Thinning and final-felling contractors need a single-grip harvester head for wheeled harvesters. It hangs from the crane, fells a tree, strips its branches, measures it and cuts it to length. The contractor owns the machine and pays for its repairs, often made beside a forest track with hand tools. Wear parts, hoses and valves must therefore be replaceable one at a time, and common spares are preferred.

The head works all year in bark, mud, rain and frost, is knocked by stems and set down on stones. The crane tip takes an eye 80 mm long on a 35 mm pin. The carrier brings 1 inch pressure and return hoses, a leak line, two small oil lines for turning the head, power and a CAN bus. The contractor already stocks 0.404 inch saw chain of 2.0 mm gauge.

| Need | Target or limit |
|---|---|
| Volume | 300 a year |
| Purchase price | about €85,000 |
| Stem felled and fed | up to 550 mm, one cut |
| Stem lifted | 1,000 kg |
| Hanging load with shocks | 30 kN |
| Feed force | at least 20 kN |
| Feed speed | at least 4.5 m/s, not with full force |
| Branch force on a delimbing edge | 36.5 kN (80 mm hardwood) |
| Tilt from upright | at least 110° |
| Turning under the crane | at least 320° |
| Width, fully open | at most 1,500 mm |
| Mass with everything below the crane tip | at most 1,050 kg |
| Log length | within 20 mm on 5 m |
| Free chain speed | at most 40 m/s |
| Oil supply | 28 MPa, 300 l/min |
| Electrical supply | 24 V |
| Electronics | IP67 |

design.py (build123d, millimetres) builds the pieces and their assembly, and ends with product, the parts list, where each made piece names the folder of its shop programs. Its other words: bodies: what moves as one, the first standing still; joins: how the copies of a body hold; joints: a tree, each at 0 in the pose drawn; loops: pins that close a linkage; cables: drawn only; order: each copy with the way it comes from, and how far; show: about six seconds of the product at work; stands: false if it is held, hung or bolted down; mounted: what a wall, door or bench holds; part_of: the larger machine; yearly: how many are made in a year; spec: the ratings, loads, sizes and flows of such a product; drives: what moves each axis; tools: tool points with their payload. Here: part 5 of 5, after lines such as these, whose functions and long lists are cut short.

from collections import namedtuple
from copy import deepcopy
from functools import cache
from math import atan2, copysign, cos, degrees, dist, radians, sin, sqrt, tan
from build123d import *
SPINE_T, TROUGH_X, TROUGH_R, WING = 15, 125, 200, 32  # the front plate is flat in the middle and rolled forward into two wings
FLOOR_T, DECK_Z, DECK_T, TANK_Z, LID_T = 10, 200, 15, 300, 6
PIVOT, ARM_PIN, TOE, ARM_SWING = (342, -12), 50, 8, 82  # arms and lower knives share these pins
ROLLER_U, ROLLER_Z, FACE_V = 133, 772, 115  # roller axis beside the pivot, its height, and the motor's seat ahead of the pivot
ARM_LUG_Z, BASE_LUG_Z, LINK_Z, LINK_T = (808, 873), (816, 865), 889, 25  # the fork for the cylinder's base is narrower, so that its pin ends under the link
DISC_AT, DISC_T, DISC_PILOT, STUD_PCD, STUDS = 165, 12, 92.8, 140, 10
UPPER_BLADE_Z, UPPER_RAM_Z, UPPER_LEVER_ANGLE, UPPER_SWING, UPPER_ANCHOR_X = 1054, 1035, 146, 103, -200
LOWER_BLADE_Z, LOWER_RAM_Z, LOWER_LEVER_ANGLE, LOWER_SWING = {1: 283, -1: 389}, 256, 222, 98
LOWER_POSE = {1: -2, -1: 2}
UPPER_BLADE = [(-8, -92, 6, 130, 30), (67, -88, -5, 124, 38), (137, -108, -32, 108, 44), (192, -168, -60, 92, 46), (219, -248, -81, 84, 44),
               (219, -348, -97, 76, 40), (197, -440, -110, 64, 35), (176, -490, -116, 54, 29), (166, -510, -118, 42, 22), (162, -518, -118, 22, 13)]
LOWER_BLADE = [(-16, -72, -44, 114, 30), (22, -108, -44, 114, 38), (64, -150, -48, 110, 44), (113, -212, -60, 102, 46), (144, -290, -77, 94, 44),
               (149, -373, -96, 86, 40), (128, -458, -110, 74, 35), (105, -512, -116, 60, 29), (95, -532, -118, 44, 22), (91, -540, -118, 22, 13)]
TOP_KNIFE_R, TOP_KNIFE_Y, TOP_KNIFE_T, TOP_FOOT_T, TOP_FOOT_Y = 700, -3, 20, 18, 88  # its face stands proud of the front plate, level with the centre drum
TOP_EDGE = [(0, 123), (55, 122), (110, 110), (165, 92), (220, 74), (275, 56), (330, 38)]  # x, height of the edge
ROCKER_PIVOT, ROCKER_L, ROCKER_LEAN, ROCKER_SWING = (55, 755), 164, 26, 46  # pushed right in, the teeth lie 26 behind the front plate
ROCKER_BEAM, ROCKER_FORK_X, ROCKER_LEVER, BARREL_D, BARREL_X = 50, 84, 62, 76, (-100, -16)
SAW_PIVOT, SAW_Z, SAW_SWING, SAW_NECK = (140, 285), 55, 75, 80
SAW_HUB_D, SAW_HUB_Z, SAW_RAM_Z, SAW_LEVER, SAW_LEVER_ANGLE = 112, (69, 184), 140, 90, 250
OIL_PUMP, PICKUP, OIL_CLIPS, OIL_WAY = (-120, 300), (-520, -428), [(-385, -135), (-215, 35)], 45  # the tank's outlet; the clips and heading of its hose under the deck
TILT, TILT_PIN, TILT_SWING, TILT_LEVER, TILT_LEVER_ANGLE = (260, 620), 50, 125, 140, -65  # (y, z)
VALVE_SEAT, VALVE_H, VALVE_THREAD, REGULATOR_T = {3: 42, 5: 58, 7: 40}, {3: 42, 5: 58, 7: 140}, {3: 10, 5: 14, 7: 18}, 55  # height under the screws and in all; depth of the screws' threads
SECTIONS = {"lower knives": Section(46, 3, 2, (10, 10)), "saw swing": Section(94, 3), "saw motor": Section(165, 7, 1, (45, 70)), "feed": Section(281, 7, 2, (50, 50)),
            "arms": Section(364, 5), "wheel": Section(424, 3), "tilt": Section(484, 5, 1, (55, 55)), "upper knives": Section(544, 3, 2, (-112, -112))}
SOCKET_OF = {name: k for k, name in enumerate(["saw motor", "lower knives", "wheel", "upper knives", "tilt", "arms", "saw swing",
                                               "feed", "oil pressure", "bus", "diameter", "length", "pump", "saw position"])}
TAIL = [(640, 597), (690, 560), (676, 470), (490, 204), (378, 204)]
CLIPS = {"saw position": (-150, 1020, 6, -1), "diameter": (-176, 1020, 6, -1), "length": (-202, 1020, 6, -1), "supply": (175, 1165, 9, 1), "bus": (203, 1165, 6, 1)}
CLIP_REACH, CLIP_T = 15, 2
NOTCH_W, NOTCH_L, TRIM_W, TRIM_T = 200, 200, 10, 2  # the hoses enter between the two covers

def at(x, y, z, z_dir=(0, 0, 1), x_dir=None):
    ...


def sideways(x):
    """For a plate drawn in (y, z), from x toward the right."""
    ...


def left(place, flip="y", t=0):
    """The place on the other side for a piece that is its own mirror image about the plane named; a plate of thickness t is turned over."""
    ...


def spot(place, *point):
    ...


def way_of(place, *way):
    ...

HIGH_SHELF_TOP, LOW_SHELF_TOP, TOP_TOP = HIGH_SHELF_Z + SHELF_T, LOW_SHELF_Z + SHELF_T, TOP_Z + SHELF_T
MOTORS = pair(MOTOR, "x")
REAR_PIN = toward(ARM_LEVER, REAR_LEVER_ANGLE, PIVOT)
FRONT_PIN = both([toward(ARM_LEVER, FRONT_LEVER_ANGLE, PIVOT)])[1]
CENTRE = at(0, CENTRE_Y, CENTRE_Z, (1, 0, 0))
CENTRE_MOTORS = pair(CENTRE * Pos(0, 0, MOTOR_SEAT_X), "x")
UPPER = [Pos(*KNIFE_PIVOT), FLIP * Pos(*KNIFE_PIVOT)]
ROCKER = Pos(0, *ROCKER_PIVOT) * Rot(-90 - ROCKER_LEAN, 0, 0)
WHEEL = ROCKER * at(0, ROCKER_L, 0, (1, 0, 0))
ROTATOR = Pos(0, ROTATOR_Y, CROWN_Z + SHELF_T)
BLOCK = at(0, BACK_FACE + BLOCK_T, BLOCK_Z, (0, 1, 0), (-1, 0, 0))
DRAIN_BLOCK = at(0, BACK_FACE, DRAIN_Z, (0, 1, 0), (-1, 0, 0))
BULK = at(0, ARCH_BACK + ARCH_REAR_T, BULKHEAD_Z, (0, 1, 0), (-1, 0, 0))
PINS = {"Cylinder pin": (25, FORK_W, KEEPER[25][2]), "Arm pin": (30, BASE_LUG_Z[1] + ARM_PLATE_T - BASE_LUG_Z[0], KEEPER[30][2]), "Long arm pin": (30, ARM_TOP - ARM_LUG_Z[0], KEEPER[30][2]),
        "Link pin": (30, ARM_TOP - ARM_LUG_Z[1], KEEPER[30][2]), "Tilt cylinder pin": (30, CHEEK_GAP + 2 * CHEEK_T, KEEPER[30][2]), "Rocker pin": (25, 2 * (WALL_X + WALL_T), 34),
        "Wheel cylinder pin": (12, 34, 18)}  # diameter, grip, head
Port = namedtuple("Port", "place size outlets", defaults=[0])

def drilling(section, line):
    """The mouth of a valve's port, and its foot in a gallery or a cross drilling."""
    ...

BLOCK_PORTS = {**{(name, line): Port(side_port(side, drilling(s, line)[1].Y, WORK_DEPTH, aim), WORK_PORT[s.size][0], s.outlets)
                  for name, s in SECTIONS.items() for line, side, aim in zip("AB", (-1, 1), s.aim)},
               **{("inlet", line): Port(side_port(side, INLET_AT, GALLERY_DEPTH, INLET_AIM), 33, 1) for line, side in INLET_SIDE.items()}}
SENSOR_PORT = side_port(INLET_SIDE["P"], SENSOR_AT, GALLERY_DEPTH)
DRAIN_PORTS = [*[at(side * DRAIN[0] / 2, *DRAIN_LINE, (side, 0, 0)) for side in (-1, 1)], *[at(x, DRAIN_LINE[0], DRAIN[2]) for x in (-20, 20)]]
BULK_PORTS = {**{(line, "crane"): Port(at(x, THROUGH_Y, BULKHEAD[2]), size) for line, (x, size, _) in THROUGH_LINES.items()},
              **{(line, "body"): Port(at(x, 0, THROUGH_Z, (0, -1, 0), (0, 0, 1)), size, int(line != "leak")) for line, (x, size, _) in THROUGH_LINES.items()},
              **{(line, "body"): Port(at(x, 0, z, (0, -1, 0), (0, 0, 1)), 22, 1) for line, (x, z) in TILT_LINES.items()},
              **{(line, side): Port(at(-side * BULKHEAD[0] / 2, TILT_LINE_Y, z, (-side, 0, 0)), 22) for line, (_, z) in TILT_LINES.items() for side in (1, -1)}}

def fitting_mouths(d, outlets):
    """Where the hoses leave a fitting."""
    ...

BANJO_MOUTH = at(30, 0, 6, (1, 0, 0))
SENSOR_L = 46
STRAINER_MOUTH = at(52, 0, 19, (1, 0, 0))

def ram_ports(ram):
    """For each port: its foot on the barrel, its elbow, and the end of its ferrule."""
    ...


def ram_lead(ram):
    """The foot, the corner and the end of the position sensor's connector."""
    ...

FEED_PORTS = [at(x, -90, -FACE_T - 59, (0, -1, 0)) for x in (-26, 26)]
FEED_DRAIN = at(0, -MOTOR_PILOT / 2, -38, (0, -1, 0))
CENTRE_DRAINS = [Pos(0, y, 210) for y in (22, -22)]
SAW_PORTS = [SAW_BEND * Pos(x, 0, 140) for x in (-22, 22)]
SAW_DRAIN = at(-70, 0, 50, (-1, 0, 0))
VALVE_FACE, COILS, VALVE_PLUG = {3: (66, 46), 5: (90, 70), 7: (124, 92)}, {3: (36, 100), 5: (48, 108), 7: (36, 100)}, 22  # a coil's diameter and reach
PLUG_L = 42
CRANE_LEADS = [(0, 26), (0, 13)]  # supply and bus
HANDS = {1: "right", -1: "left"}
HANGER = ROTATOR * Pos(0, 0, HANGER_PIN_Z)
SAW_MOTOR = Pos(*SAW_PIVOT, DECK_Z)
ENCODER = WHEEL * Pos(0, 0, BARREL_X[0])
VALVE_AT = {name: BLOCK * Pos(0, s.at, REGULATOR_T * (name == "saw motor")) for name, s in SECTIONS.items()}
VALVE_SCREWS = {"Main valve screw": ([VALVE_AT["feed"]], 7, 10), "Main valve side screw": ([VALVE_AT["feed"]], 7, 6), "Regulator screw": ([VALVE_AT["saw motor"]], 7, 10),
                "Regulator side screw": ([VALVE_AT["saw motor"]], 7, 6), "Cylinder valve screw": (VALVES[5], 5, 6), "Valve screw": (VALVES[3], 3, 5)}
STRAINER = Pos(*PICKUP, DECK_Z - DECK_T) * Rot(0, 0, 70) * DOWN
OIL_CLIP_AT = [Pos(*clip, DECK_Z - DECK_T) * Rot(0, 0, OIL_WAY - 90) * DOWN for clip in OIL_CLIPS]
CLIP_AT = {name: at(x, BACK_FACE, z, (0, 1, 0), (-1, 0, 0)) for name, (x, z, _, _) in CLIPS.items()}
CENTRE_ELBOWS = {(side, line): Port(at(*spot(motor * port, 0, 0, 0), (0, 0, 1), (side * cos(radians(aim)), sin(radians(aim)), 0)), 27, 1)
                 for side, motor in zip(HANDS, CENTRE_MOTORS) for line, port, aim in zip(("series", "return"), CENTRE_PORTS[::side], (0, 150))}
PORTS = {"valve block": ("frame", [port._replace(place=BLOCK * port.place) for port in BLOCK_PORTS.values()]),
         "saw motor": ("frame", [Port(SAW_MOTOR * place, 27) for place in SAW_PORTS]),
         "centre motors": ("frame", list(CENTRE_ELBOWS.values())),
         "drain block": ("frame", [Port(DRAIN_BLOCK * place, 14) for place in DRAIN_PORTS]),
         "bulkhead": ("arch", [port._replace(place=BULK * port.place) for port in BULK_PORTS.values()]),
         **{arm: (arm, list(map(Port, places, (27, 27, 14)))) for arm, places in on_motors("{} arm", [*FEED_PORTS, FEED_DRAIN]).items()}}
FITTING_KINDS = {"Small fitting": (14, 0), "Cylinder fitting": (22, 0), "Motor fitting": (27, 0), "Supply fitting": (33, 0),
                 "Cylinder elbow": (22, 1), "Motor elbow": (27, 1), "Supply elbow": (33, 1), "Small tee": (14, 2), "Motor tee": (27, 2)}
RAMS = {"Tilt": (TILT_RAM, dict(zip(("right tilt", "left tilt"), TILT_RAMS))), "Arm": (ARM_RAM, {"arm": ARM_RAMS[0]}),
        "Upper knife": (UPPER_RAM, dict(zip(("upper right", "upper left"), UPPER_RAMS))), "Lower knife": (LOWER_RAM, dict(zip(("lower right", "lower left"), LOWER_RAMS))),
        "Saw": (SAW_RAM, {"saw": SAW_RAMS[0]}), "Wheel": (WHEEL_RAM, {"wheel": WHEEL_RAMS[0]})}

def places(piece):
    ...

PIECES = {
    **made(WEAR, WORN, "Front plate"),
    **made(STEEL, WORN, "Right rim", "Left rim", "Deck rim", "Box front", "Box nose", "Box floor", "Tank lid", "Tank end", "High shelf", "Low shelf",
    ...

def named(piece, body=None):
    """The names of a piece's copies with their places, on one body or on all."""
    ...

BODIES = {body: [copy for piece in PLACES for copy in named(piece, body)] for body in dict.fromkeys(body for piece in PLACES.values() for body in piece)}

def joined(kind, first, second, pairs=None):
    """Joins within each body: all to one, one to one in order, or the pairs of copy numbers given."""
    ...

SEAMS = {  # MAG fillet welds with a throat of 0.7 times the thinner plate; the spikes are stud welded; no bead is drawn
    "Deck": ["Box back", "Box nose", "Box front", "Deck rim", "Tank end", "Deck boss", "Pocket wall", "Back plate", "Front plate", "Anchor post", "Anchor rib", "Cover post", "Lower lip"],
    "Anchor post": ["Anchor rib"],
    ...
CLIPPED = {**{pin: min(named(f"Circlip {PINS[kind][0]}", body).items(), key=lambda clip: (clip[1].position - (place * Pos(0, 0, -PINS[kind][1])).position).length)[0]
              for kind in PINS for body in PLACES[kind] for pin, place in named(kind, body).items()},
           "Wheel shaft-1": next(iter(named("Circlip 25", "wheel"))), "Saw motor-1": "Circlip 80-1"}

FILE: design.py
JOINS = [
    *[join for first, others in SEAMS.items() for second in others for join in joined("weld", first, second)],
    *joined("weld", "Cheek", "Low shelf", [(1, 1), (3, 1), (2, 2), (4, 2)]),
    *joined("weld", "Cheek", "Tilt sleeve", [(1, 1), (3, 1), (2, 2), (4, 2)]),
    *joined("weld", "Cheek", "Brace", [(1, 1), (2, 2)]),
    *joined("weld", "Anchor lug", "Side post", [(1, 2), (2, 2), (3, 1), (4, 1)]),
    *joined("weld", "Anchor lug", "Anchor rib", [(5, 1), (6, 1), (7, 2), (8, 2)]),
    *joined("weld", "Anchor lug", "Back plate", [(k, 1) for k in (1, 2, 3, 4)]),
    *joined("weld", "Anchor lug", "Anchor post", [(5, 1), (6, 1), (7, 2), (8, 2)]),
    *joined("weld", "Anchor lug", "Box back", [(9, 1), (10, 1)]),
    *joined("weld", "Knife boss", "Top plate", [(1, 1)]),
    *joined("weld", "Knife boss", "High shelf", [(2, 1)]),
    *[join for hub in ("Arm tube", "Lower knife hub", "Tilt boss") for join in joined("press", "Pivot bush", hub)],
    *joined("press", "Knife bush", "Upper knife hub"),
    *joined("press", "Link bush", "Link rod"),
    *joined("press", "Rocker bush", "Rocker"),
    *joined("press", "Saw bush", "Saw hub"),
    *joined("press", "Bearing inner ring", "Wheel shaft"),
    *[[clip, pin, "snap"] for pin, clip in CLIPPED.items()],
    *[join for trim, edge in (("Edge trim", "Hood"), ("Deck grommet", "Deck"), ("Wall grommet", "Pocket wall"), ("Back grommet", "Back plate")) for join in joined("glue", trim, edge)],
    *joined("glue", "Magnet", "Wheel shaft"),
    *joined("solder", "Board socket", "Control board"),
    *joined("solder", "Supply socket", "Control board"),
]

# ---------------------------------------------------------------- axes
UP, ACROSS = [0, 0, 1], [1, 0, 0]


def hinge(name, on, moves, place, sense=1, span=None, **more):
    return {"name": name, "type": "hinge", "on": on, "moves": moves, "at": spot(place, 0, 0, 0), "axis": way_of(place, 0, 0, sense), **({"range": span} if span else {}), **more}


RAM_BODIES = {"right tilt": ("arch", "frame"), "left tilt": ("arch", "frame"), "arm": ("left arm", "right arm"), "saw": ("frame", "saw"), "wheel": ("frame", "rocker"),
              **{f"{level} {hand}": ("frame", f"{level} {hand} knife") for level in ("upper", "lower") for hand in HANDS.values()}}
CYLINDERS = [(name, ram, *ends_at) for ram, group in RAMS.values() for name, ends_at in group.items()]
JOINTS = [
    hinge("swing", "hanger", "rotator shaft", HANGER * sideways(0), span=[-100, 100], holds_by="load"),
    hinge("rotator", "rotator shaft", "arch", ROTATOR, 1, [-180, 180]),  # the crane's hoses, which end at the bulkhead, allow one turn
    hinge("tilt", "arch", "frame", at(0, *TILT, ACROSS), 1, [0, TILT_SWING]),
    hinge("arms", "frame", "right arm", Pos(*PIVOT, ROLLER_Z), -1, [0, ARM_SWING]),
    hinge("left arm", "frame", "left arm", left(Pos(*PIVOT, ROLLER_Z))),  # the link gives it the right arm's range
    hinge("link", "right arm", "link", Pos(*REAR_PIN, LINK_Z)),
    *[hinge(f"{hand} roller", f"{hand} arm", f"{hand} roller", motor * Pos(0, 0, DISC_AT), side) for (side, hand), motor in zip(HANDS.items(), MOTORS)],
    hinge("centre roller", "frame", "centre roller", CENTRE),
    *[hinge(f"upper {hand} knife", "frame", f"upper {hand} knife", knife * Pos(0, 0, UPPER_BLADE_Z), -1, [0, UPPER_SWING]) for hand, knife in zip(HANDS.values(), UPPER)],
    *[hinge(f"lower {hand} knife", "frame", f"lower {hand} knife", Pos(side * PIVOT[0], PIVOT[1], LOWER_BLADE_Z[side]), -side,
            [LOWER_POSE[side] - LOWER_POSE[-1], LOWER_POSE[side] - LOWER_POSE[-1] + LOWER_SWING]) for side, hand in HANDS.items()],
    hinge("rocker", "frame", "rocker", ROCKER * sideways(0), 1, [0, ROCKER_SWING]),
    hinge("measuring wheel", "rocker", "wheel", WHEEL),
    hinge("saw swing", "frame", "saw", Pos(*SAW_PIVOT, SAW_RAM_Z), 1, [0, SAW_SWING]),
    hinge("saw chain", "frame", "sprocket", Pos(*SAW_PIVOT, SAW_Z)),
    *[hinge(f"{name} cylinder", RAM_BODIES[name][0], f"{name} barrel", base) for name, _, base, _ in CYLINDERS],
    *[{"name": f"{name} stroke", "type": "slide", "on": f"{name} barrel", "moves": f"{name} rod", "at": spot(base, ram.closed / 2, 0, 0), "axis": way_of(base, 1, 0, 0),
       "range": [round(ram.closed + run - (eye.position - base.position).length, 2) for run in (0, ram.stroke)]} for name, ram, base, eye in CYLINDERS],
]
LOOPS = [{"between": ["link", "left arm"], "at": [*FRONT_PIN, LINK_Z], "axis": UP},
         *[{"between": [f"{name} rod", RAM_BODIES[name][1]], "at": spot(eye, 0, 0, 0), "axis": way_of(eye, 0, 0, 1)} for name, _, _, eye in CYLINDERS]]


def drive(joint, fixed, moving, copy, rated, peak, speed):
    return {"joint": joint, "by": [f"{fixed}-{copy}", f"{moving}-{copy}"], "rated": rated, "peak": peak, "speed": speed}


# N m, the way each axis works (lifting, closing, cutting), at 28 MPa: a cylinder is rated at its shortest lever, and peaks at its longest.
# The rocker works at 10 MPa and the saw's swing at 8. Feed motors in series are rated at half the pressure; together they feed with 25 kN, or at 5.5 m/s.
DRIVES = [
    drive("rotator", "Rotator case", "Rotator shaft", 1, 2000, 2500, 150),
    drive("tilt", "Tilt barrel", "Tilt rod", 1, 10300, 24400, 90),  # the figures are those of both cylinders, of which one is named
    drive("arms", "Arm barrel", "Arm rod", 1, 6700, 10100, 80),
    # the three rollers share one valve, and turn together; they are listed as three axes
    *[drive(f"{hand} roller", "Feed motor", "Feed shaft", k, 1100, 2200, 1800) for k, hand in enumerate(HANDS.values(), 1)],
    drive("centre roller", "Centre motor", "Centre shaft", 1, 1400, 2800, 2850),  # the figures are those of both motors, of which one is named
    # the two knives of a pair share one valve, and each stops where it meets the stem; they are listed as two axes
    *[drive(f"upper {hand} knife", "Upper knife barrel", "Upper knife rod", k, 1990, 4390, 120) for k, hand in enumerate(HANDS.values(), 1)],
    *[drive(f"lower {hand} knife", "Lower knife barrel", "Lower knife rod", k, 1620, 3290, 120) for k, hand in enumerate(HANDS.values(), 1)],
    drive("rocker", "Wheel barrel", "Wheel rod", 1, 275, 300, 90),
    drive("saw swing", "Saw barrel", "Saw rod", 1, 680, 900, 75),
    drive("saw chain", "Saw motor", "Saw shaft", 1, 110, 133, 36000),
]

# ---------------------------------------------------------------- order of assembly
TOP, BELOW, FRONT, BACK, RIGHT, LEFT = (0, 0, 1), (0, 0, -1), (0, -1, 0), (0, 1, 0), (1, 0, 0), (-1, 0, 0)


def put(piece, way, travel, body=None, only=None, own=False):
    """Steps for a piece's copies. way is where they come from: in the product's axes, mirrored on the left, or with own in those of each copy."""
    steps = []
    for k, (copy, place) in enumerate(named(piece, body).items(), 1):
        if only is None or k in only:
            side = -1 if way[0] and len(only or named(piece, body)) > 1 and k % 2 == 0 else 1
            steps.append({"put": [copy], "from": way_of(place, *way) if own else [side * way[0], *way[1:]], "travel": travel})
    return steps


def push(piece, travel, body=None, only=None, way=TOP):
    """Screws, pins and bushes go in along their own axes, those that lie parallel in one step."""
    steps = {}
    for step in put(piece, way, travel, body, only, own=True):
        steps.setdefault(tuple(step["from"]), {**step, "put": []})["put"] += step["put"]
    return list(steps.values())


def first(*copies):
    return [{"put": list(copies)}]


def together(fixed, moving, copy, way, travel, own=False):
    """Both parts of a bought unit."""
    return [{**step, "put": [f"{fixed}-{copy}", f"{moving}-{copy}"]} for step in put(fixed, way, travel, only=[copy], own=own)]


def group(name, *steps):
    return [{"group": name, "steps": [step for some in steps for step in some]}]


def fit(name, way, travel):
    return [{"put": [f"@{name}"], "from": list(way), "travel": travel}]


def route(copies, *moves):
    """A way in of several straight moves, from the place outward."""
    return [{"put": [copies] if isinstance(copies, str) else copies, "path": [list(move) for move in moves]}]


def pinned(pin, k, *aside):
    """A headed pin, then its circlip from the other end; aside is the way that both come by where there is no room beyond them."""
    copy, place = list(named(pin).items())[k - 1]
    lengths = ((copy, PINS[pin][1] + 12), (CLIPPED[copy], -8))
    return [step for piece, length in lengths for step in route(piece, way_of(place, 0, 0, length), *aside)]


def reach_in(piece, travel, only, *aside):
    """In a close place, one at a time: by the moves aside, which are mirrored on the left, and then along its own axis."""
    return [step for k, (copy, place) in enumerate(named(piece).items(), 1) if k in only
            for step in route(copy, way_of(place, 0, 0, travel), *[(x if place.position.X > 0 else -x, y, z) for x, y, z in aside])]


def fittings(host, *aside):
    """The hose fittings of one block, motor or arm."""
    seats = [port.place.position for port in PORTS[host][1]]
    kinds = {name: [k for k, place in enumerate(places(name), 1) if place.position in seats] for name in FITTING_KINDS}
    return [step for name, only in kinds.items() for step in (reach_in(name, 16, only, *aside) if aside else push(name, 20, only=only))]


def unit_of(kind, k):
    return [f"{kind} barrel-{k}", f"{kind} rod-{k}"]


def arm_steps(side):
    hand, body = HANDS[side], f"{HANDS[side]} arm"
    front, back = way_of(MOTORS[side < 0], 0, 0, 1), way_of(MOTORS[side < 0], 0, 0, -1)
    plates = (("Arm web", front), (f"{hand.title()} face plate", front), ("Arm shell", back), ("Arm cap", back))
    return [*group(body, first(*named("Arm tube", body)), put("Arm floor", BELOW, 100, body), push("Arm lug", 60, body, way=RIGHT), put(f"{hand.title()} arm roof", TOP, 50),
                   [{"put": list(named(piece, body)), "from": way, "travel": 150} for piece, way in plates], push("Nipple guard", 20, body),
                   push("Pivot bush", 60, body), push("Grease nipple", 20, body, [1])),
            *group(f"{hand} roller", first(*named("Roller rim", f"{hand} roller")), push("Roller disc", 60, f"{hand} roller"),
                   push("Spike", 10, f"{hand} roller")),
            *group(f"{hand} guard", first(*named("Guard flange", body)), [{"put": list(named("Guard", body)), "from": front, "travel": 30}])]


def knife_steps(level, hand):
    body, title = f"{level} {hand} knife", level.title()
    return group(body, first(*named(f"{title} knife hub", body)), put(f"{title} blade", (0.8, -0.6, 0), 120, body, own=True), push(f"{title} lug", 60, body, way=RIGHT), put("Gusset", TOP, 220, body),
                 push("Knife bush" if level == "upper" else "Pivot bush", 60, body), push("Grease nipple", 20, body))


def drive_steps(k, hand):
    """A feed motor, its roller and its guard."""
    arm, roller = f"{hand} arm", f"{hand} roller"
    return [*together("Feed motor", "Feed shaft", k, TOP, 200, own=True), *push("Motor screw", 40, arm), *[{**step, "travel": 120} for step in fittings(arm)],
            *fit(roller, way_of(MOTORS[k - 1], 0, 0, 1), 120),
            *push("Wheel nut", 20, roller), *fit(f"{hand} guard", way_of(MOTORS[k - 1], 1 if k == 1 else -1, 0, 0), 100), *push("Guard screw", 40, arm)]


SLOT_OUT = [(55, -20, 0), (0, 0, -20), (30, -125, 0), (0, 0, -200)]  # from the saw box, past the edge of its floor
ORDER = [
    # the frame is welded on its deck
    *first("Deck-1"), *put("Box back", BELOW, 50), *put("Anchor lug", RIGHT, 40, only=[9, 10], own=True), *put("Box nose", BELOW, 130), *put("Box front", TOP, 70), *put("Box floor", BELOW, 30),
    *put("Deck rim", BELOW, 40), *put("Tank end", TOP, 110), *put("Tank lid", TOP, 20), *put("Deck boss", TOP, 30), *put("Anchor post", TOP, 110),
    *put("Anchor lug", RIGHT, 40, only=[5, 6, 7, 8], own=True), *put("Anchor rib", RIGHT, 30), *put("Cover post", TOP, 220), *put("Pocket wall", TOP, 120), *put("Rocker boss", TOP, 220),
    *push("Motor seat", 20), *put("Front plate", TOP, 1200), *put("Lower lip", BELOW, 40),
    *put("Divider", BACK, 230), *put("Back plate", BACK, 20), *put("Wheel lug", FRONT, 240), *put("Low shelf", RIGHT, 200), *put("Brace", BACK, 120),
    *put("Cheek", BACK, 130, only=[1, 2]), *put("Tilt sleeve", TOP, 100),
    *put("Cheek", BACK, 160, only=[3, 4]), *put("High shelf", TOP, 340), *put("Right rim", TOP, 40), *put("Left rim", TOP, 40),
    *put("Anchor lug", TOP, 260, only=[1, 2, 4]), *put("Anchor lug", TOP, 60, only=[3]), *put("Knife boss", TOP, 30, only=[2]),
    *group("top", first("Top plate-1"), put("Knife boss", BELOW, 30, only=[1])), *fit("top", TOP, 130), *put("Side post", RIGHT, 60), *put("Buffer plate", TOP, 80), *put("Cover tab", BACK, 30),
    *push("Buffer", 15), *push("Filler plug", 20), *route("Tank strainer-1", (0, 0, -130), (300, 0, 0)), *reach_in("Hose clip", 70, [1, 2], (0, -450, 0)), *reach_in("Clip screw", 70, [6, 7], (0, -450, 0)),
    *route("Deck grommet-1", (0, 0, 20), (0, 150, 0)), *push("Wall grommet", 20), *push("Back grommet", 20),
    # saw
    *group("saw", first("Saw hub-1"), push("Bar seat", 30, way=RIGHT), put("Seat rib", TOP, 80), push("Saw lug", 40, way=RIGHT), put("Saw bush", BELOW, 50, only=[1]), put("Saw bush", TOP, 50, only=[2]),
           push("Grease nipple", 20, "saw"), push("Banjo", 15), put("Tension nut", BELOW, 30), push("Tension screw", 75),
           together("Saw barrel", "Saw rod", 1, LEFT, 100), pinned("Cylinder pin", 6, (80, -40, 0)), push("Keeper screw M6", 20, "saw")),
    *route("@saw", *SLOT_OUT), *route(["Saw motor-1", "Saw shaft-1"], (0, 0, 160), (-20, 0, 0), (0, 250, 0)), *push("Saw motor screw", 35), *put("Circlip 80", BELOW, 70),
    *pinned("Cylinder pin", 5, (0, -300, 0)), *push("Keeper screw M6", 130, "frame", [5]),
    *route("Guide bar-1", (0, 0, -8), (260, -150, 0), (0, -600, 0)), *put("Bar clamp", FRONT, 300), *push("Bar screw", 60),
    *put("Sprocket", BELOW, 70), {"put": ["Saw chain-1"], "in_place": "wound"},  # a closed loop, laid round while the bar is slid back and its screws are loose
    *put("Chain catcher", BELOW, 70), *push("Sprocket screw", 60), *put("Oil pump", TOP, 40), *push("Pump screw", 25),
    # centre roller and measuring unit
    *group("centre roller", first("Centre drum-1"), push("Centre spike", 10)),
    *fit("centre roller", FRONT, 260), *[step for k in (1, 2) for step in together("Centre motor", "Centre shaft", k, TOP, 140, own=True)], *push("Centre motor screw", 240),
    *fittings("centre motors", (250, 0, 0)),
    *group("measuring unit", first("Rocker-1"), push("Rocker bush", 30), push("Rocker plate", 10, way=BELOW), push("Rocker plate screw", 15), put("Wheel shaft", RIGHT, 100),
           together("Bearing outer ring", "Bearing inner ring", 2, LEFT, 80), put("Inner spacer", LEFT, 80), put("Outer spacer", LEFT, 80),
           together("Bearing outer ring", "Bearing inner ring", 1, LEFT, 70), put("Circlip 25", LEFT, 60, "wheel"), put("Magnet", LEFT, 30), put("Encoder", LEFT, 60), push("Encoder screw", 20), put("Measuring wheel", RIGHT, 20), push("Wheel screw", 25)),
    *together("Wheel barrel", "Wheel rod", 1, FRONT, 260), *pinned("Wheel cylinder pin", 1), *fit("measuring unit", FRONT, 260), *pinned("Rocker pin", 1), *pinned("Wheel cylinder pin", 2),
    # arms and lower knives, on their common pins
    *[step for side in HANDS for step in arm_steps(side)],
    *[step for level in ("upper", "lower") for hand in HANDS.values() for step in knife_steps(level, hand)],
    *group("link", first("Link rod-1"), push("Link bush", 30)), *fit("link", LEFT, 800), *together("Arm barrel", "Arm rod", 1, RIGHT, 800), *fit("right arm", RIGHT, 200), *fit("left arm", LEFT, 200),
    *[step for k in (1, 2) for step in together("Lower knife barrel", "Lower knife rod", k, FRONT, 700)],
    *fit("lower right knife", RIGHT, 200), *fit("lower left knife", (-0.9, 0.44, 0), 200),
    *put("Pivot shim", RIGHT, 150, only=[1, 2, 3, 4]), *push("Pivot pin", 800), *push("Pivot set screw", 30),
    *push("Pin cap", 20, only=[1, 2, 4]), *route("Pin cap-3", (0, 0, -20), (-80, 100, 0)), *push("Cap bolt", 45, only=[1, 2, 4]), *route("Cap bolt-3", (0, 0, -45), (-80, 100, 0)),
    *pinned("Arm pin", 1, (-200, 90, 0)), *pinned("Link pin", 1), *pinned("Long arm pin", 1, (200, 90, 0)), *[step for k in (9, 10) for step in pinned("Cylinder pin", k)],
    *[step for pin in ("Cylinder pin-3", "Cylinder pin-4") for step in route(pin, (0, 0, 70), (0, 150, 0)) + route(CLIPPED[pin], (0, 0, -8))],
    *[step for hand in HANDS.values() for step in push("Keeper screw M8", 25, f"{hand} arm") + push("Grease nipple", 20, f"{hand} arm", [2])],
    *reach_in("Keeper screw M6", 20, [3, 4], (0, 150, 0)), *reach_in("Keeper screw M6", 20, [9, 10], (0, -300, 0)),
    # upper knives
    *route(unit_of("Upper knife", 1), (70, -25, 0), (0, 0, 78), (520, 0, 0)), *pinned("Cylinder pin", 1, (-10, -10, 0)), *route(unit_of("Upper knife", 2), (-70, -25, 0), (-520, 0, 0)),
    *pinned("Cylinder pin", 2, (10, -25, 0), (200, 0, 0)), *route("@upper right knife", (80, 0, 0), (0, 0, 72), (300, 0, 0)), *fit("upper left knife", FRONT, 250),
    *put("Knife shim", FRONT, 100), *put("Knife pin", TOP, 350), *push("Cross screw", 40, only=[1, 2]), *pinned("Cylinder pin", 7), *pinned("Cylinder pin", 8),
    *reach_in("Keeper screw M6", 20, [1, 2], (280, -280, 0)), *reach_in("Keeper screw M6", 20, [7, 8], (0, -300, 0)), *put("Top knife", TOP, 20), *push("Top knife bolt", 40),

    # valves, module and cover
    *group("valve block", first("Valve block-1"), push("Screw plug", 20), push("Pressure sensor", 20), fittings("valve block"),
           *[push(valve, 20) for valve in ("Flow regulator", "Main valve", "Cylinder valve", "Valve")], *[push(screw, 115) for screw in VALVE_SCREWS]),
    *fit("valve block", BACK, 200), *push("Block screw", 115), *fittings("saw motor"),
    *group("drain block", first("Drain block-1"), fittings("drain block")), *fit("drain block", BACK, 200), *push("Drain screw", 55),
    *group("module", group("board", first("Control board-1"), push("Board socket", 10), push("Supply socket", 10)), first("Module case-1"), fit("board", BACK, 30), push("Board screw", 25),
           push("Module gasket", 20), push("Module lid", 20), push("Lid screw", 20)),
    *fit("module", BACK, 60), *push("Case screw", 30), *push("Cable plug", 15), *push("Supply plug", 15), *push("Cable clip 6", 20), *push("Cable clip 9", 20), *push("Clip screw", 20, only=[1, 2, 3, 4, 5]),
    *group("hood", first("Hood-1"), put("Hood side", RIGHT, 20), push("Edge trim", NOTCH_L + 20, way=RIGHT)), *group("tail", first("Tail-1"), put("Tail side", RIGHT, 20)),
    *fit("tail", BACK, 300), *fit("hood", BACK, 300), *push("Washer", 10, "frame"), *push("Cover bolt", 20),
    *[step for k, hand in enumerate(HANDS.values(), 1) for step in drive_steps(k, hand)],
    # arch, tilt cylinders, rotator and hanger
    *group("arch", first("Arch front-1"), put("Inner wall", BACK, 30), put("Outer wall", BACK, 120), put("Tilt boss", RIGHT, 70), put("Arch rear", BACK, 30), put("Crown", TOP, 30),
           put("Inner arch lug", BACK, 30), put("Outer arch lug", BACK, 30), push("Pivot bush", 60, "arch"), put("Bulkhead", BACK, 30), push("Bulkhead screw", 95), fittings("bulkhead"),
           push("Crane socket", 15), push("Vent plate", 10), push("Vent bolt", 25), together("Rotator case", "Rotator shaft", 1, TOP, 30), push("Rotator screw", 45)),
    *fit("arch", TOP, 800), *put("Pivot shim", BACK, 100, only=[5, 6]), *push("Tilt pin", 170), *push("Grease nipple", 20, "frame"), *push("Cross screw", 40, only=[3, 4]),
    *[step for k in (1, 2) for step in together("Tilt barrel", "Tilt rod", k, BACK, 200)],
    *[step for k in (1, 2, 3, 4) for step in pinned("Tilt cylinder pin", k)], *push("Keeper screw M8", 25, "frame"), *push("Keeper screw M8", 25, "arch"),
    *group("hanger", first("Hanger eye-1"), put("Hanger cheek", RIGHT, 20)), *fit("hanger", TOP, 120), *put("Brake shim", FRONT, 100), *put("Brake lining", FRONT, 100),
    *push("Hanger pin", 130), *push("Hanger screw", 30), *push("Spring shim", 15),
    *push("Brake spring", 15), *push("Pin cap", 15, "hanger"), *push("Cap bolt", 45, "hanger"), *push("Grease nipple", 20, "hanger"),
]

def mouth(body, place, out=0):
    return body, place * Pos(0, 0, out)


def fitted(body, host, port, side=1):
    """The mouth of the fitting in a port. A tee has one for each side of the head, and the outer is for the side that the port lies on."""
    place = host * port.place
    return body, place * fitting_mouths(port.size, port.outlets)[port.outlets == 2 and side * place.position.X > 0]


def valve_port(section, line, side=1):
    return fitted("frame", BLOCK, BLOCK_PORTS[section, line], side)


def bulk_port(*key):
    return fitted("arch", BULK, BULK_PORTS[key])


def centre_port(side, line):
    return fitted("frame", Location(), CENTRE_ELBOWS[side, line])


def ram_mouth(name, end):
    """end: 0 at the base, 1 at the gland, 2 the sensor."""
    ram, base = next((ram, base) for kind, ram, base, _ in CYLINDERS if kind == name)
    _, elbow, tip = [*ram_ports(ram), ram_lead(ram)][end]
    return f"{name} barrel", base * Plane(tip, z_dir=Vector(tip) - Vector(elbow)).location


def feed_port(side, k):
    return fitted(f"{HANDS[side]} arm", MOTORS[side < 0], Port(FEED_PORTS[::side][k], 27))


def drain_port(k):
    return fitted("frame", DRAIN_BLOCK, Port(DRAIN_PORTS[k], 14))


def plug(name):
    return mouth("frame", places("Supply plug")[0] if name == "supply" else places("Cable plug")[SOCKET_OF[name]], PLUG_L)


PUMP = Pos(*OIL_PUMP, DECK_Z)
DN4, DN6, DN12, DN16, DN25 = 10, 14, 21, 26, 35  # outside diameters of the hoses, which are compact ones for half the usual bend radius
LINES = {  # diameter, and the two ends
    **{name: (DN25, bulk_port(line, "body"), valve_port("inlet", line)) for name, line in (("pressure", "P"), ("return", "T"))},
    # each outer motor is in series with one motor of the centre roller, which keeps the two sides in step
    **{f"{hand} {name}": (DN16, *two) for side, hand in HANDS.items() for name, *two in (
        ("feed", valve_port("feed", "A", side), feed_port(side, 0)), ("series", centre_port(side, "series"), feed_port(side, 1)),
        ("feed return", valve_port("feed", "B", side), centre_port(side, "return")))},
    **{f"saw motor {line}": (DN16, valve_port("saw motor", line), fitted("frame", SAW_MOTOR, Port(port, 27))) for line, port in zip("BA", SAW_PORTS)},
    **{f"{ram} {line}": (d, valve_port(section, line), ram_mouth(ram, end))
       for ram, section, d, lines in (("saw", "saw swing", DN6, "BA"), ("wheel", "wheel", DN6, "AB"), ("arm", "arms", DN12, "AB")) for end, line in enumerate(lines)},
    **{f"lower {hand} {line}": (DN6, valve_port("lower knives", line, side), ram_mouth(f"lower {hand}", end)) for side, hand in HANDS.items() for end, line in enumerate("BA")},
    **{f"upper {hand} {line}": (DN6, valve_port("upper knives", line, side if end == 0 else -side), ram_mouth(f"upper {hand}", end)) for side, hand in HANDS.items() for end, line in enumerate("AB")},
    **{f"tilt {line}": (DN12, bulk_port(line, "body"), valve_port("tilt", line)) for line in "AB"},
    **{f"{hand} tilt {line}": (DN12, bulk_port(line, side), ram_mouth(f"{hand} tilt", end)) for side, hand in HANDS.items() for end, line in enumerate("BA")},
    # leak oil: each outer motor drains through the case of its centre motor
    **{f"{hand} {name}": (12, mouth("frame", CENTRE_MOTORS[side < 0] * drain), other) for side, hand in HANDS.items() for name, drain, other in zip(
        ("feed leak", "leak"), CENTRE_DRAINS, (fitted(f"{hand} arm", MOTORS[side < 0], Port(FEED_DRAIN, 14)), drain_port(side < 0)))},
    "saw leak": (12, mouth("frame", SAW_MOTOR * SAW_DRAIN), drain_port(2)),
    "leak": (DN6, bulk_port("leak", "body"), drain_port(3)),
    # chain oil is drawn from the corner of the tank that is low both upright and tilted
    "oil in": (DN4, mouth("frame", STRAINER * STRAINER_MOUTH), mouth("frame", PUMP * Pos(-16, 0, 70))),
    "oil out": (DN4, mouth("frame", PUMP * Pos(16, 0, 70)), mouth("saw", places("Banjo")[0] * BANJO_MOUTH)),
    **{name: (CLIPS[name][2], mouth("arch", places("Crane socket")[0] * at(x, -30, z, FRONT)), plug(name)) for name, (x, z) in zip(("supply", "bus"), CRANE_LEADS)},
    **{f"{name} valve": (6, plug(name), mouth("frame", VALVE_AT[name], VALVE_H[s.size] + VALVE_PLUG)) for name, s in SECTIONS.items()},
    "pump": (6, plug("pump"), mouth("frame", PUMP, 66)),
    "length": (6, plug("length"), mouth("rocker", ENCODER * at(0, BARREL_D / 2 + 12, -3, BACK))),
    "diameter": (6, plug("diameter"), ram_mouth("arm", 2)),
    "saw position": (6, plug("saw position"), ram_mouth("saw", 2)),
    "oil pressure": (6, plug("oil pressure"), mouth("frame", BLOCK * SENSOR_PORT, SENSOR_L)),
}
CLIP = {name: tuple(spot(place, 0, 0, CLIPS[name][2] / 2 + CLIP_T)) for name, place in CLIP_AT.items()}
OIL_CLIP = [tuple(spot(place, 0, 0, DN4 / 2 + CLIP_T)) for place in OIL_CLIP_AT]
HELD = {**{point: [0, 0, CLIPS[name][3]] for name, point in CLIP.items()}, **dict.fromkeys(OIL_CLIP, way_of(Rot(0, 0, OIL_WAY), 1, 0, 0))}  # the way through each clip
WAYS = {  # the points between the ends; they stand on the frame, or on the arch for the tilt cylinders and for the crane's lines as far as the loop behind it
    "pressure": [(-53, 688, 1265), (-56, 875, 1172), (-59, 1015, 1049), (-58, 1046, 975), (-51, 1030, 837), (-45, 953, 753), (-43, 864, 719), (-55, 708, 722), (-88, 582, 753)],
    "return": [(53, 685, 1265), (56, 895, 1159), (58, 1024, 1038), (57, 1051, 962), (50, 998, 793), (48, 935, 745), (67, 654, 734), (89, 579, 752)],
    "right feed": [(175, 400, 656), (172, 386, 578), (176, 361, 536), (198, 243, 463), (341, 125, 426), (379, 87, 406), (437, 22, 415), (471, -28, 481), (471, -39, 540)],
    "right series": [(462, 95, 460), (501, 107, 433), (544, 106, 391), (577, 84, 354), (597, 46, 330), (604, -15, 323), (590, -77, 350), (562, -106, 400), (539, -105, 443),
                     (520, -88, 485), (506, -45, 553)],
    "right feed return": [(-108, 417, 653), (-12, 432, 488), (81, 355, 442)],
    "left feed": [(102, 411, 653), (35, 415, 546), (-74, 368, 428), (-143, 314, 377), (-224, 219, 353), (-352, 160, 360), (-425, 84, 383), (-446, 27, 427), (-449, -15, 494)],
    "left series": [(-462, 99, 466), (-502, 114, 442), (-548, 118, 406), (-604, 82, 361), (-625, 41, 347), (-628, -33, 357), (-602, -82, 396), (-569, -95, 438), (-541, -87, 476), (-519, -67, 514)],
    "left feed return": [(-161, 414, 631), (-130, 336, 489), (-135, 281, 471)],
    "saw motor B": [(-108, 463, 613), (-35, 504, 592), (43, 492, 561), (93, 449, 519)],
    "saw motor A": [(152, 400, 525)],
    "saw B": [(-170, 294, 587), (-182, 298, 550), (-150, 298, 436), (-58, 279, 260), (-25, 241, 172), (-36, 205, 150)],
    "saw A": [(161, 300, 593), (164, 313, 548), (149, 319, 517), (67, 310, 421), (26, 304, 260)],
    "wheel A": [(159, 269, 937), (171, 242, 916), (141, 172, 840)],
    "wheel B": [(-164, 261, 934), (-172, 240, 921), (-135, 167, 871), (-57, 142, 823), (67, 119, 769)],
    "arm A": [(181, 268, 910), (222, 226, 911), (251, 184, 893), (259, 149, 864), (238, 112, 826), (191, 90, 804), (147, 86, 803), (104, 96, 809), (12, 135, 837), (-32, 138, 847)],
    "arm B": [(-184, 263, 900), (-210, 213, 891), (-199, 154, 881), (-164, 120, 875), (-121, 108, 873), (-76, 112, 871), (-28, 127, 870)],
    "lower right B": [(-95, 303, 467), (-21, 293, 433), (140, 240, 394), (181, 185, 355), (207, 166, 308), (219, 174, 282)],
    "lower right A": [(158, 296, 469), (165, 273, 402), (189, 214, 295), (203, 192, 271)],
    "lower left B": [(-159, 276, 462), (-177, 218, 420), (-224, 171, 285)],
    "lower left A": [(131, 306, 479), (133, 314, 461), (128, 330, 438), (37, 342, 385), (-22, 314, 359), (-134, 247, 305), (-197, 197, 273)],
    "upper right A": [(114, 178, 1108), (22, 161, 1095)],
    "upper right B": [(-58, 146, 1092)],
    "upper left A": [(107, 166, 1125), (77, 108, 1091), (51, 98, 1078), (9, 102, 1076), (-22, 132, 1106), (-14, 153, 1133), (26, 171, 1160)],
    "upper left B": [(-110, 171, 1117), (-79, 104, 1090), (-30, 82, 1080), (3, 86, 1089), (25, 108, 1117), (12, 135, 1151)],
    "tilt A": [(103, 642, 1279), (94, 841, 1184), (93, 966, 1087), (94, 1051, 938), (92, 1048, 891), (71, 894, 776), (67, 847, 767), (61, 631, 773), (105, 461, 888)],
    "tilt B": [(-105, 646, 1285), (-94, 843, 1185), (-92, 992, 1065), (-92, 1048, 891), (-84, 940, 792), (-74, 793, 758), (-72, 622, 773), (-96, 483, 867)],
    "right tilt B": [(268, 400, 1445), (294, 415, 1400), (300, 428, 1347)],
    "right tilt A": [(367, 275, 1391), (407, 290, 1327), (398, 341, 1197), (322, 400, 1014)],
    "left tilt B": [(-273, 403, 1441), (-294, 417, 1401), (-300, 428, 1358)],
    "left tilt A": [(-367, 275, 1392), (-409, 291, 1323), (-398, 340, 1198), (-321, 401, 1012)],
    "right feed leak": [(431, 92, 362), (494, 55, 350), (527, -4, 364), (522, -59, 413), (499, -79, 476), (486, -75, 550)],
    "right leak": [(387, 105, 334), (407, 122, 352), (407, 151, 385), (345, 187, 430), (237, 218, 473), (183, 234, 483)],
    "left feed leak": [(-422, 94, 404), (-492, 72, 415), (-539, 21, 410), (-542, -49, 428), (-513, -84, 480), (-490, -80, 551)],
    "left leak": [(-404, 117, 344), (-413, 140, 369), (-409, 152, 385), (-350, 186, 438), (-223, 228, 488)],
    "saw leak": [(25, 291, 269), (6, 351, 371), (9, 364, 401), (16, 364, 455), (18, 352, 472)],
    "leak": [(1, 517, 1259), (1, 722, 1206), (0, 890, 1147), (0, 974, 1057), (0, 1041, 873), (-2, 996, 830), (-4, 899, 770), (-11, 665, 645), (-21, 427, 522)],
    "oil in": [(-440, -227, 171), OIL_CLIP[0], (-308, -57, 169), OIL_CLIP[1], (-112, 182, 171), (-33, 250, 162), (-15, 264, 176), (-9, 292, 234), (-55, 312, 304),
               (-95, 309, 315), (-124, 304, 300)],
    "oil out": [(-99, 290, 299), (-83, 269, 316), (-21, 227, 304), (1, 234, 279), (14, 279, 204), (27, 296, 143), (31, 279, 107)],
    "supply": [(106, 458, 1381), (82, 561, 1336), (37, 753, 1258), (21, 914, 1131), (22, 1035, 969), (22, 1059, 893), (22, 1022, 847), (25, 906, 798), (24, 697, 775),
               (23, 580, 801), (49, 508, 874), (125, 402, 1000), (169, 279, 1105), CLIP["supply"], (173, 246, 1187), (162, 289, 1215), (140, 334, 1213), (106, 348, 1199),
               (81, 336, 1188)],
    "bus": [(93, 453, 1385), (65, 530, 1347), (9, 750, 1234), (-20, 911, 1133), (-20, 1011, 994), (-20, 1052, 882), (-19, 1035, 869), (-18, 971, 847), (-12, 746, 791),
            (-4, 621, 772), (21, 549, 823), (113, 389, 984), (184, 270, 1109), CLIP["bus"], (188, 248, 1200), (161, 267, 1218), (92, 322, 1221), (50, 336, 1218),
            (32, 326, 1216)],
    "lower knives valve": [(61, 361, 1129), (104, 433, 1021), (121, 458, 895), (106, 446, 770), (72, 435, 648), (55, 433, 629)],
    "saw swing valve": [(-99, 367, 1089), (-112, 384, 1048), (-130, 428, 861), (-100, 438, 705), (-87, 440, 673), (-15, 424, 630)],
    "saw motor valve": [(74, 382, 1100), (61, 453, 992), (36, 557, 810), (19, 580, 758), (4, 574, 709)],
    "feed valve": [(64, 370, 1153), (54, 406, 1092), (35, 468, 990), (32, 479, 974)],
    "arms valve": [(-37, 373, 1079), (-22, 416, 1002), (-1, 427, 900)],
    "wheel valve": [(23, 344, 1134), (12, 406, 1050), (4, 427, 984), (1, 411, 961)],
    "tilt valve": [(-18, 379, 1121), (-11, 427, 1082), (-5, 440, 1044), (-2, 431, 1024)],
    "upper knives valve": [(-1, 425, 1115), (0, 423, 1095)],
    "pump": [(-56, 335, 1204), (-85, 356, 1144), (-142, 359, 980), (-194, 355, 756), (-178, 332, 565), (-150, 306, 414), (-125, 289, 338)],
    "length": [(-45, 349, 1194), (-83, 358, 1169), (-123, 336, 1142), (-183, 270, 1079), CLIP["length"], (-188, 238, 932), (-152, 170, 769), (-111, 109, 637), (-105, 67, 587)],
    "diameter": [(-17, 338, 1211), (-59, 353, 1196), (-115, 329, 1146), (-171, 270, 1070), CLIP["diameter"], (-163, 237, 936), (-141, 177, 864), (-120, 107, 812), (-136, 73, 805)],
    "saw position": [(-84, 334, 1204), (-110, 347, 1170), (-138, 327, 1100), (-145, 300, 1067), (-150, 245, 1039), CLIP["saw position"], (-151, 240, 883), (-115, 245, 662), (-61, 276, 410),
                     (-31, 298, 263), (-2, 280, 186), (-4, 248, 163), (-39, 170, 119)],
    "oil pressure": [(21, 348, 1197), (-129, 345, 1086), (-142, 321, 1059), (-148, 302, 1035)],
}


def tangent(before, here, after):
    """The way of a round bend through three points, at the middle one."""
    back, on = Vector(here) - Vector(before), Vector(after) - Vector(here)
    return [round(v, 3) for v in (back * on.length ** 2 + on * back.length ** 2).normalized()]


def cable(name):
    d, (body, start), (other, end) = LINES[name]
    points = [spot(start, 0, 0, 0), *map(list, WAYS[name]), spot(end, 0, 0, 0)]
    ways = [HELD.get(tuple(here)) or tangent(before, here, after) for before, here, after in zip(points, points[1:], points[2:])]
    loop_end = max((k for k, (_, y, _) in enumerate(points) if y > TAIL[1][0] + 150), default=len(points))  # the loop behind the arch swings with it
    carriers = ["arch" if body == "arch" and k <= loop_end else "frame" for k in range(1, len(points) - 1)]
    through = [[body, points[0], way_of(start, 0, 0, 1)], *map(list, zip(carriers, points[1:], ways)), [other, points[-1], way_of(end, 0, 0, -1)]]
    return {"d": d, "finish": "black rubber", "through": through}


# Oil: 28 MPa and 300 l/min from the crane, by the bulkhead and the pressure and return hoses to the valve block; the rotator has the crane's own two lines.
#   The leak oil of the five motors meets in the drain block, and goes back without pressure through the bulkhead.
# Chain oil: from the tank by the strainer, the pump, the banjo and the groove in the bar seat to the hole and channel in the bar.
# 24 V valves, 10 A at most: from the carrier's 15 A fuse through the cab's stop button and door switch, by the supply cable (4 x 2.5 mm2), to the board's main switch.
#   Behind it sixteen protected high-side outputs feed both coils (0.8 A each) of the feed, saw swing, lower knife, wheel, arm, tilt and upper knife valves,
#   the saw motor's coil and the oil pump, each by the cable of its name. A chafed cable can only short a coil's feed to the frame, which switches it off.
#   Without this rail the spools centre, the motors stop and the check valves hold the stem.
# 24 V logic, 1 A: from the carrier's 3 A fuse, by the same cable. It feeds the length encoder and the two cylinder sensors (diameter, saw position).
# 5 V, 0.2 A: from the board's regulator, for the controller, the CAN transceiver and the oil pressure sensor. The bus cable carries the CAN pair.
CABLES = [cable(name) for name in LINES]

BAR, BRANCH = 280, 36500  # working pressure, and the force that cuts an 80 mm hardwood branch
KNIFE_EDGES = {"Upper blade-1": spot(places("Upper blade")[0], *UPPER_BLADE[3][:2], 0), "Lower blade-1": spot(places("Lower blade")[0], *LOWER_BLADE[3][:2], 0),
               "Top knife-1": [0, TOP_KNIFE_Y, TOP_TOP + TOP_EDGE[0][1]]}
GRIP = {"arms": 42, "upper right knife": 50, "upper left knife": 50, "lower right knife": 64, "lower left knife": 68, "rocker": 34}  # on a stem of 300
product = {
    "name": "Single-grip harvester head",
    "yearly": 300,
    "pieces": PIECES,
    "bodies": BODIES,
    "joins": JOINS,
    "joints": JOINTS,
    "loops": LOOPS,
    "drives": DRIVES,
    "tools": [{"on": "Front plate-1", "at": [0, -TROUGH_R, TILT[1]], "payload_kg": 1000}],
    "cables": CABLES,
    "order": ORDER,
    "show": [{"move": GRIP, "seconds": 1},
             {"move": {"saw swing": SAW_SWING, "saw chain": 3600}, "seconds": 1.2},
             {"move": {"saw swing": 0, "tilt": 90, "rotator": 50}, "seconds": 1.4},
             {"move": {"right roller": 720, "left roller": 720, "centre roller": 1140, "measuring wheel": 1500}, "seconds": 1.6, "steady": True},
             {"move": {"saw swing": SAW_SWING, "saw chain": 7200}, "seconds": 1},
             {"move": {**dict.fromkeys(GRIP, 0), "saw swing": 0, "tilt": 0, "rotator": 0}, "seconds": 1.4}],
    "stands": False,
    "mounted": ["Hanger eye-1"],
    "part_of": "wheeled harvester",
    "spec": {"grams": 1050000, "size": [1500, None, None], "volts": 24, "ip": 67,  # ip is that of the module and its plugs
             "loads": [*[{"on": knife, "newtons": BRANCH, "way": list(BELOW), "at": where} for knife, where in KNIFE_EDGES.items()],
                       {"on": "Rotator case-1", "newtons": 30000, "way": list(BELOW)}, {"in": "Valve block-1", "bar": BAR}, {"in": "Bulkhead-1", "bar": BAR}],
             "flows": [*[{"of": "oil", "bar": BAR, "in": spot(BULK * BULK_PORTS[line, "crane"].place, 0, 0, -18), "out": spot(BULK * BULK_PORTS[line, "body"].place, 0, 0, -18), "bore": 18} for line in "PT"],
                       *[{"of": "oil", "bar": BAR, "in": spot(BLOCK * BLOCK_PORTS["inlet", line].place, 0, 0, -18), "out": spot(BLOCK, *drilling(SECTIONS["feed"], line)[0] - Vector(0, 0, 4)), "bore": 16}
                         for line in "PT"]]},
}
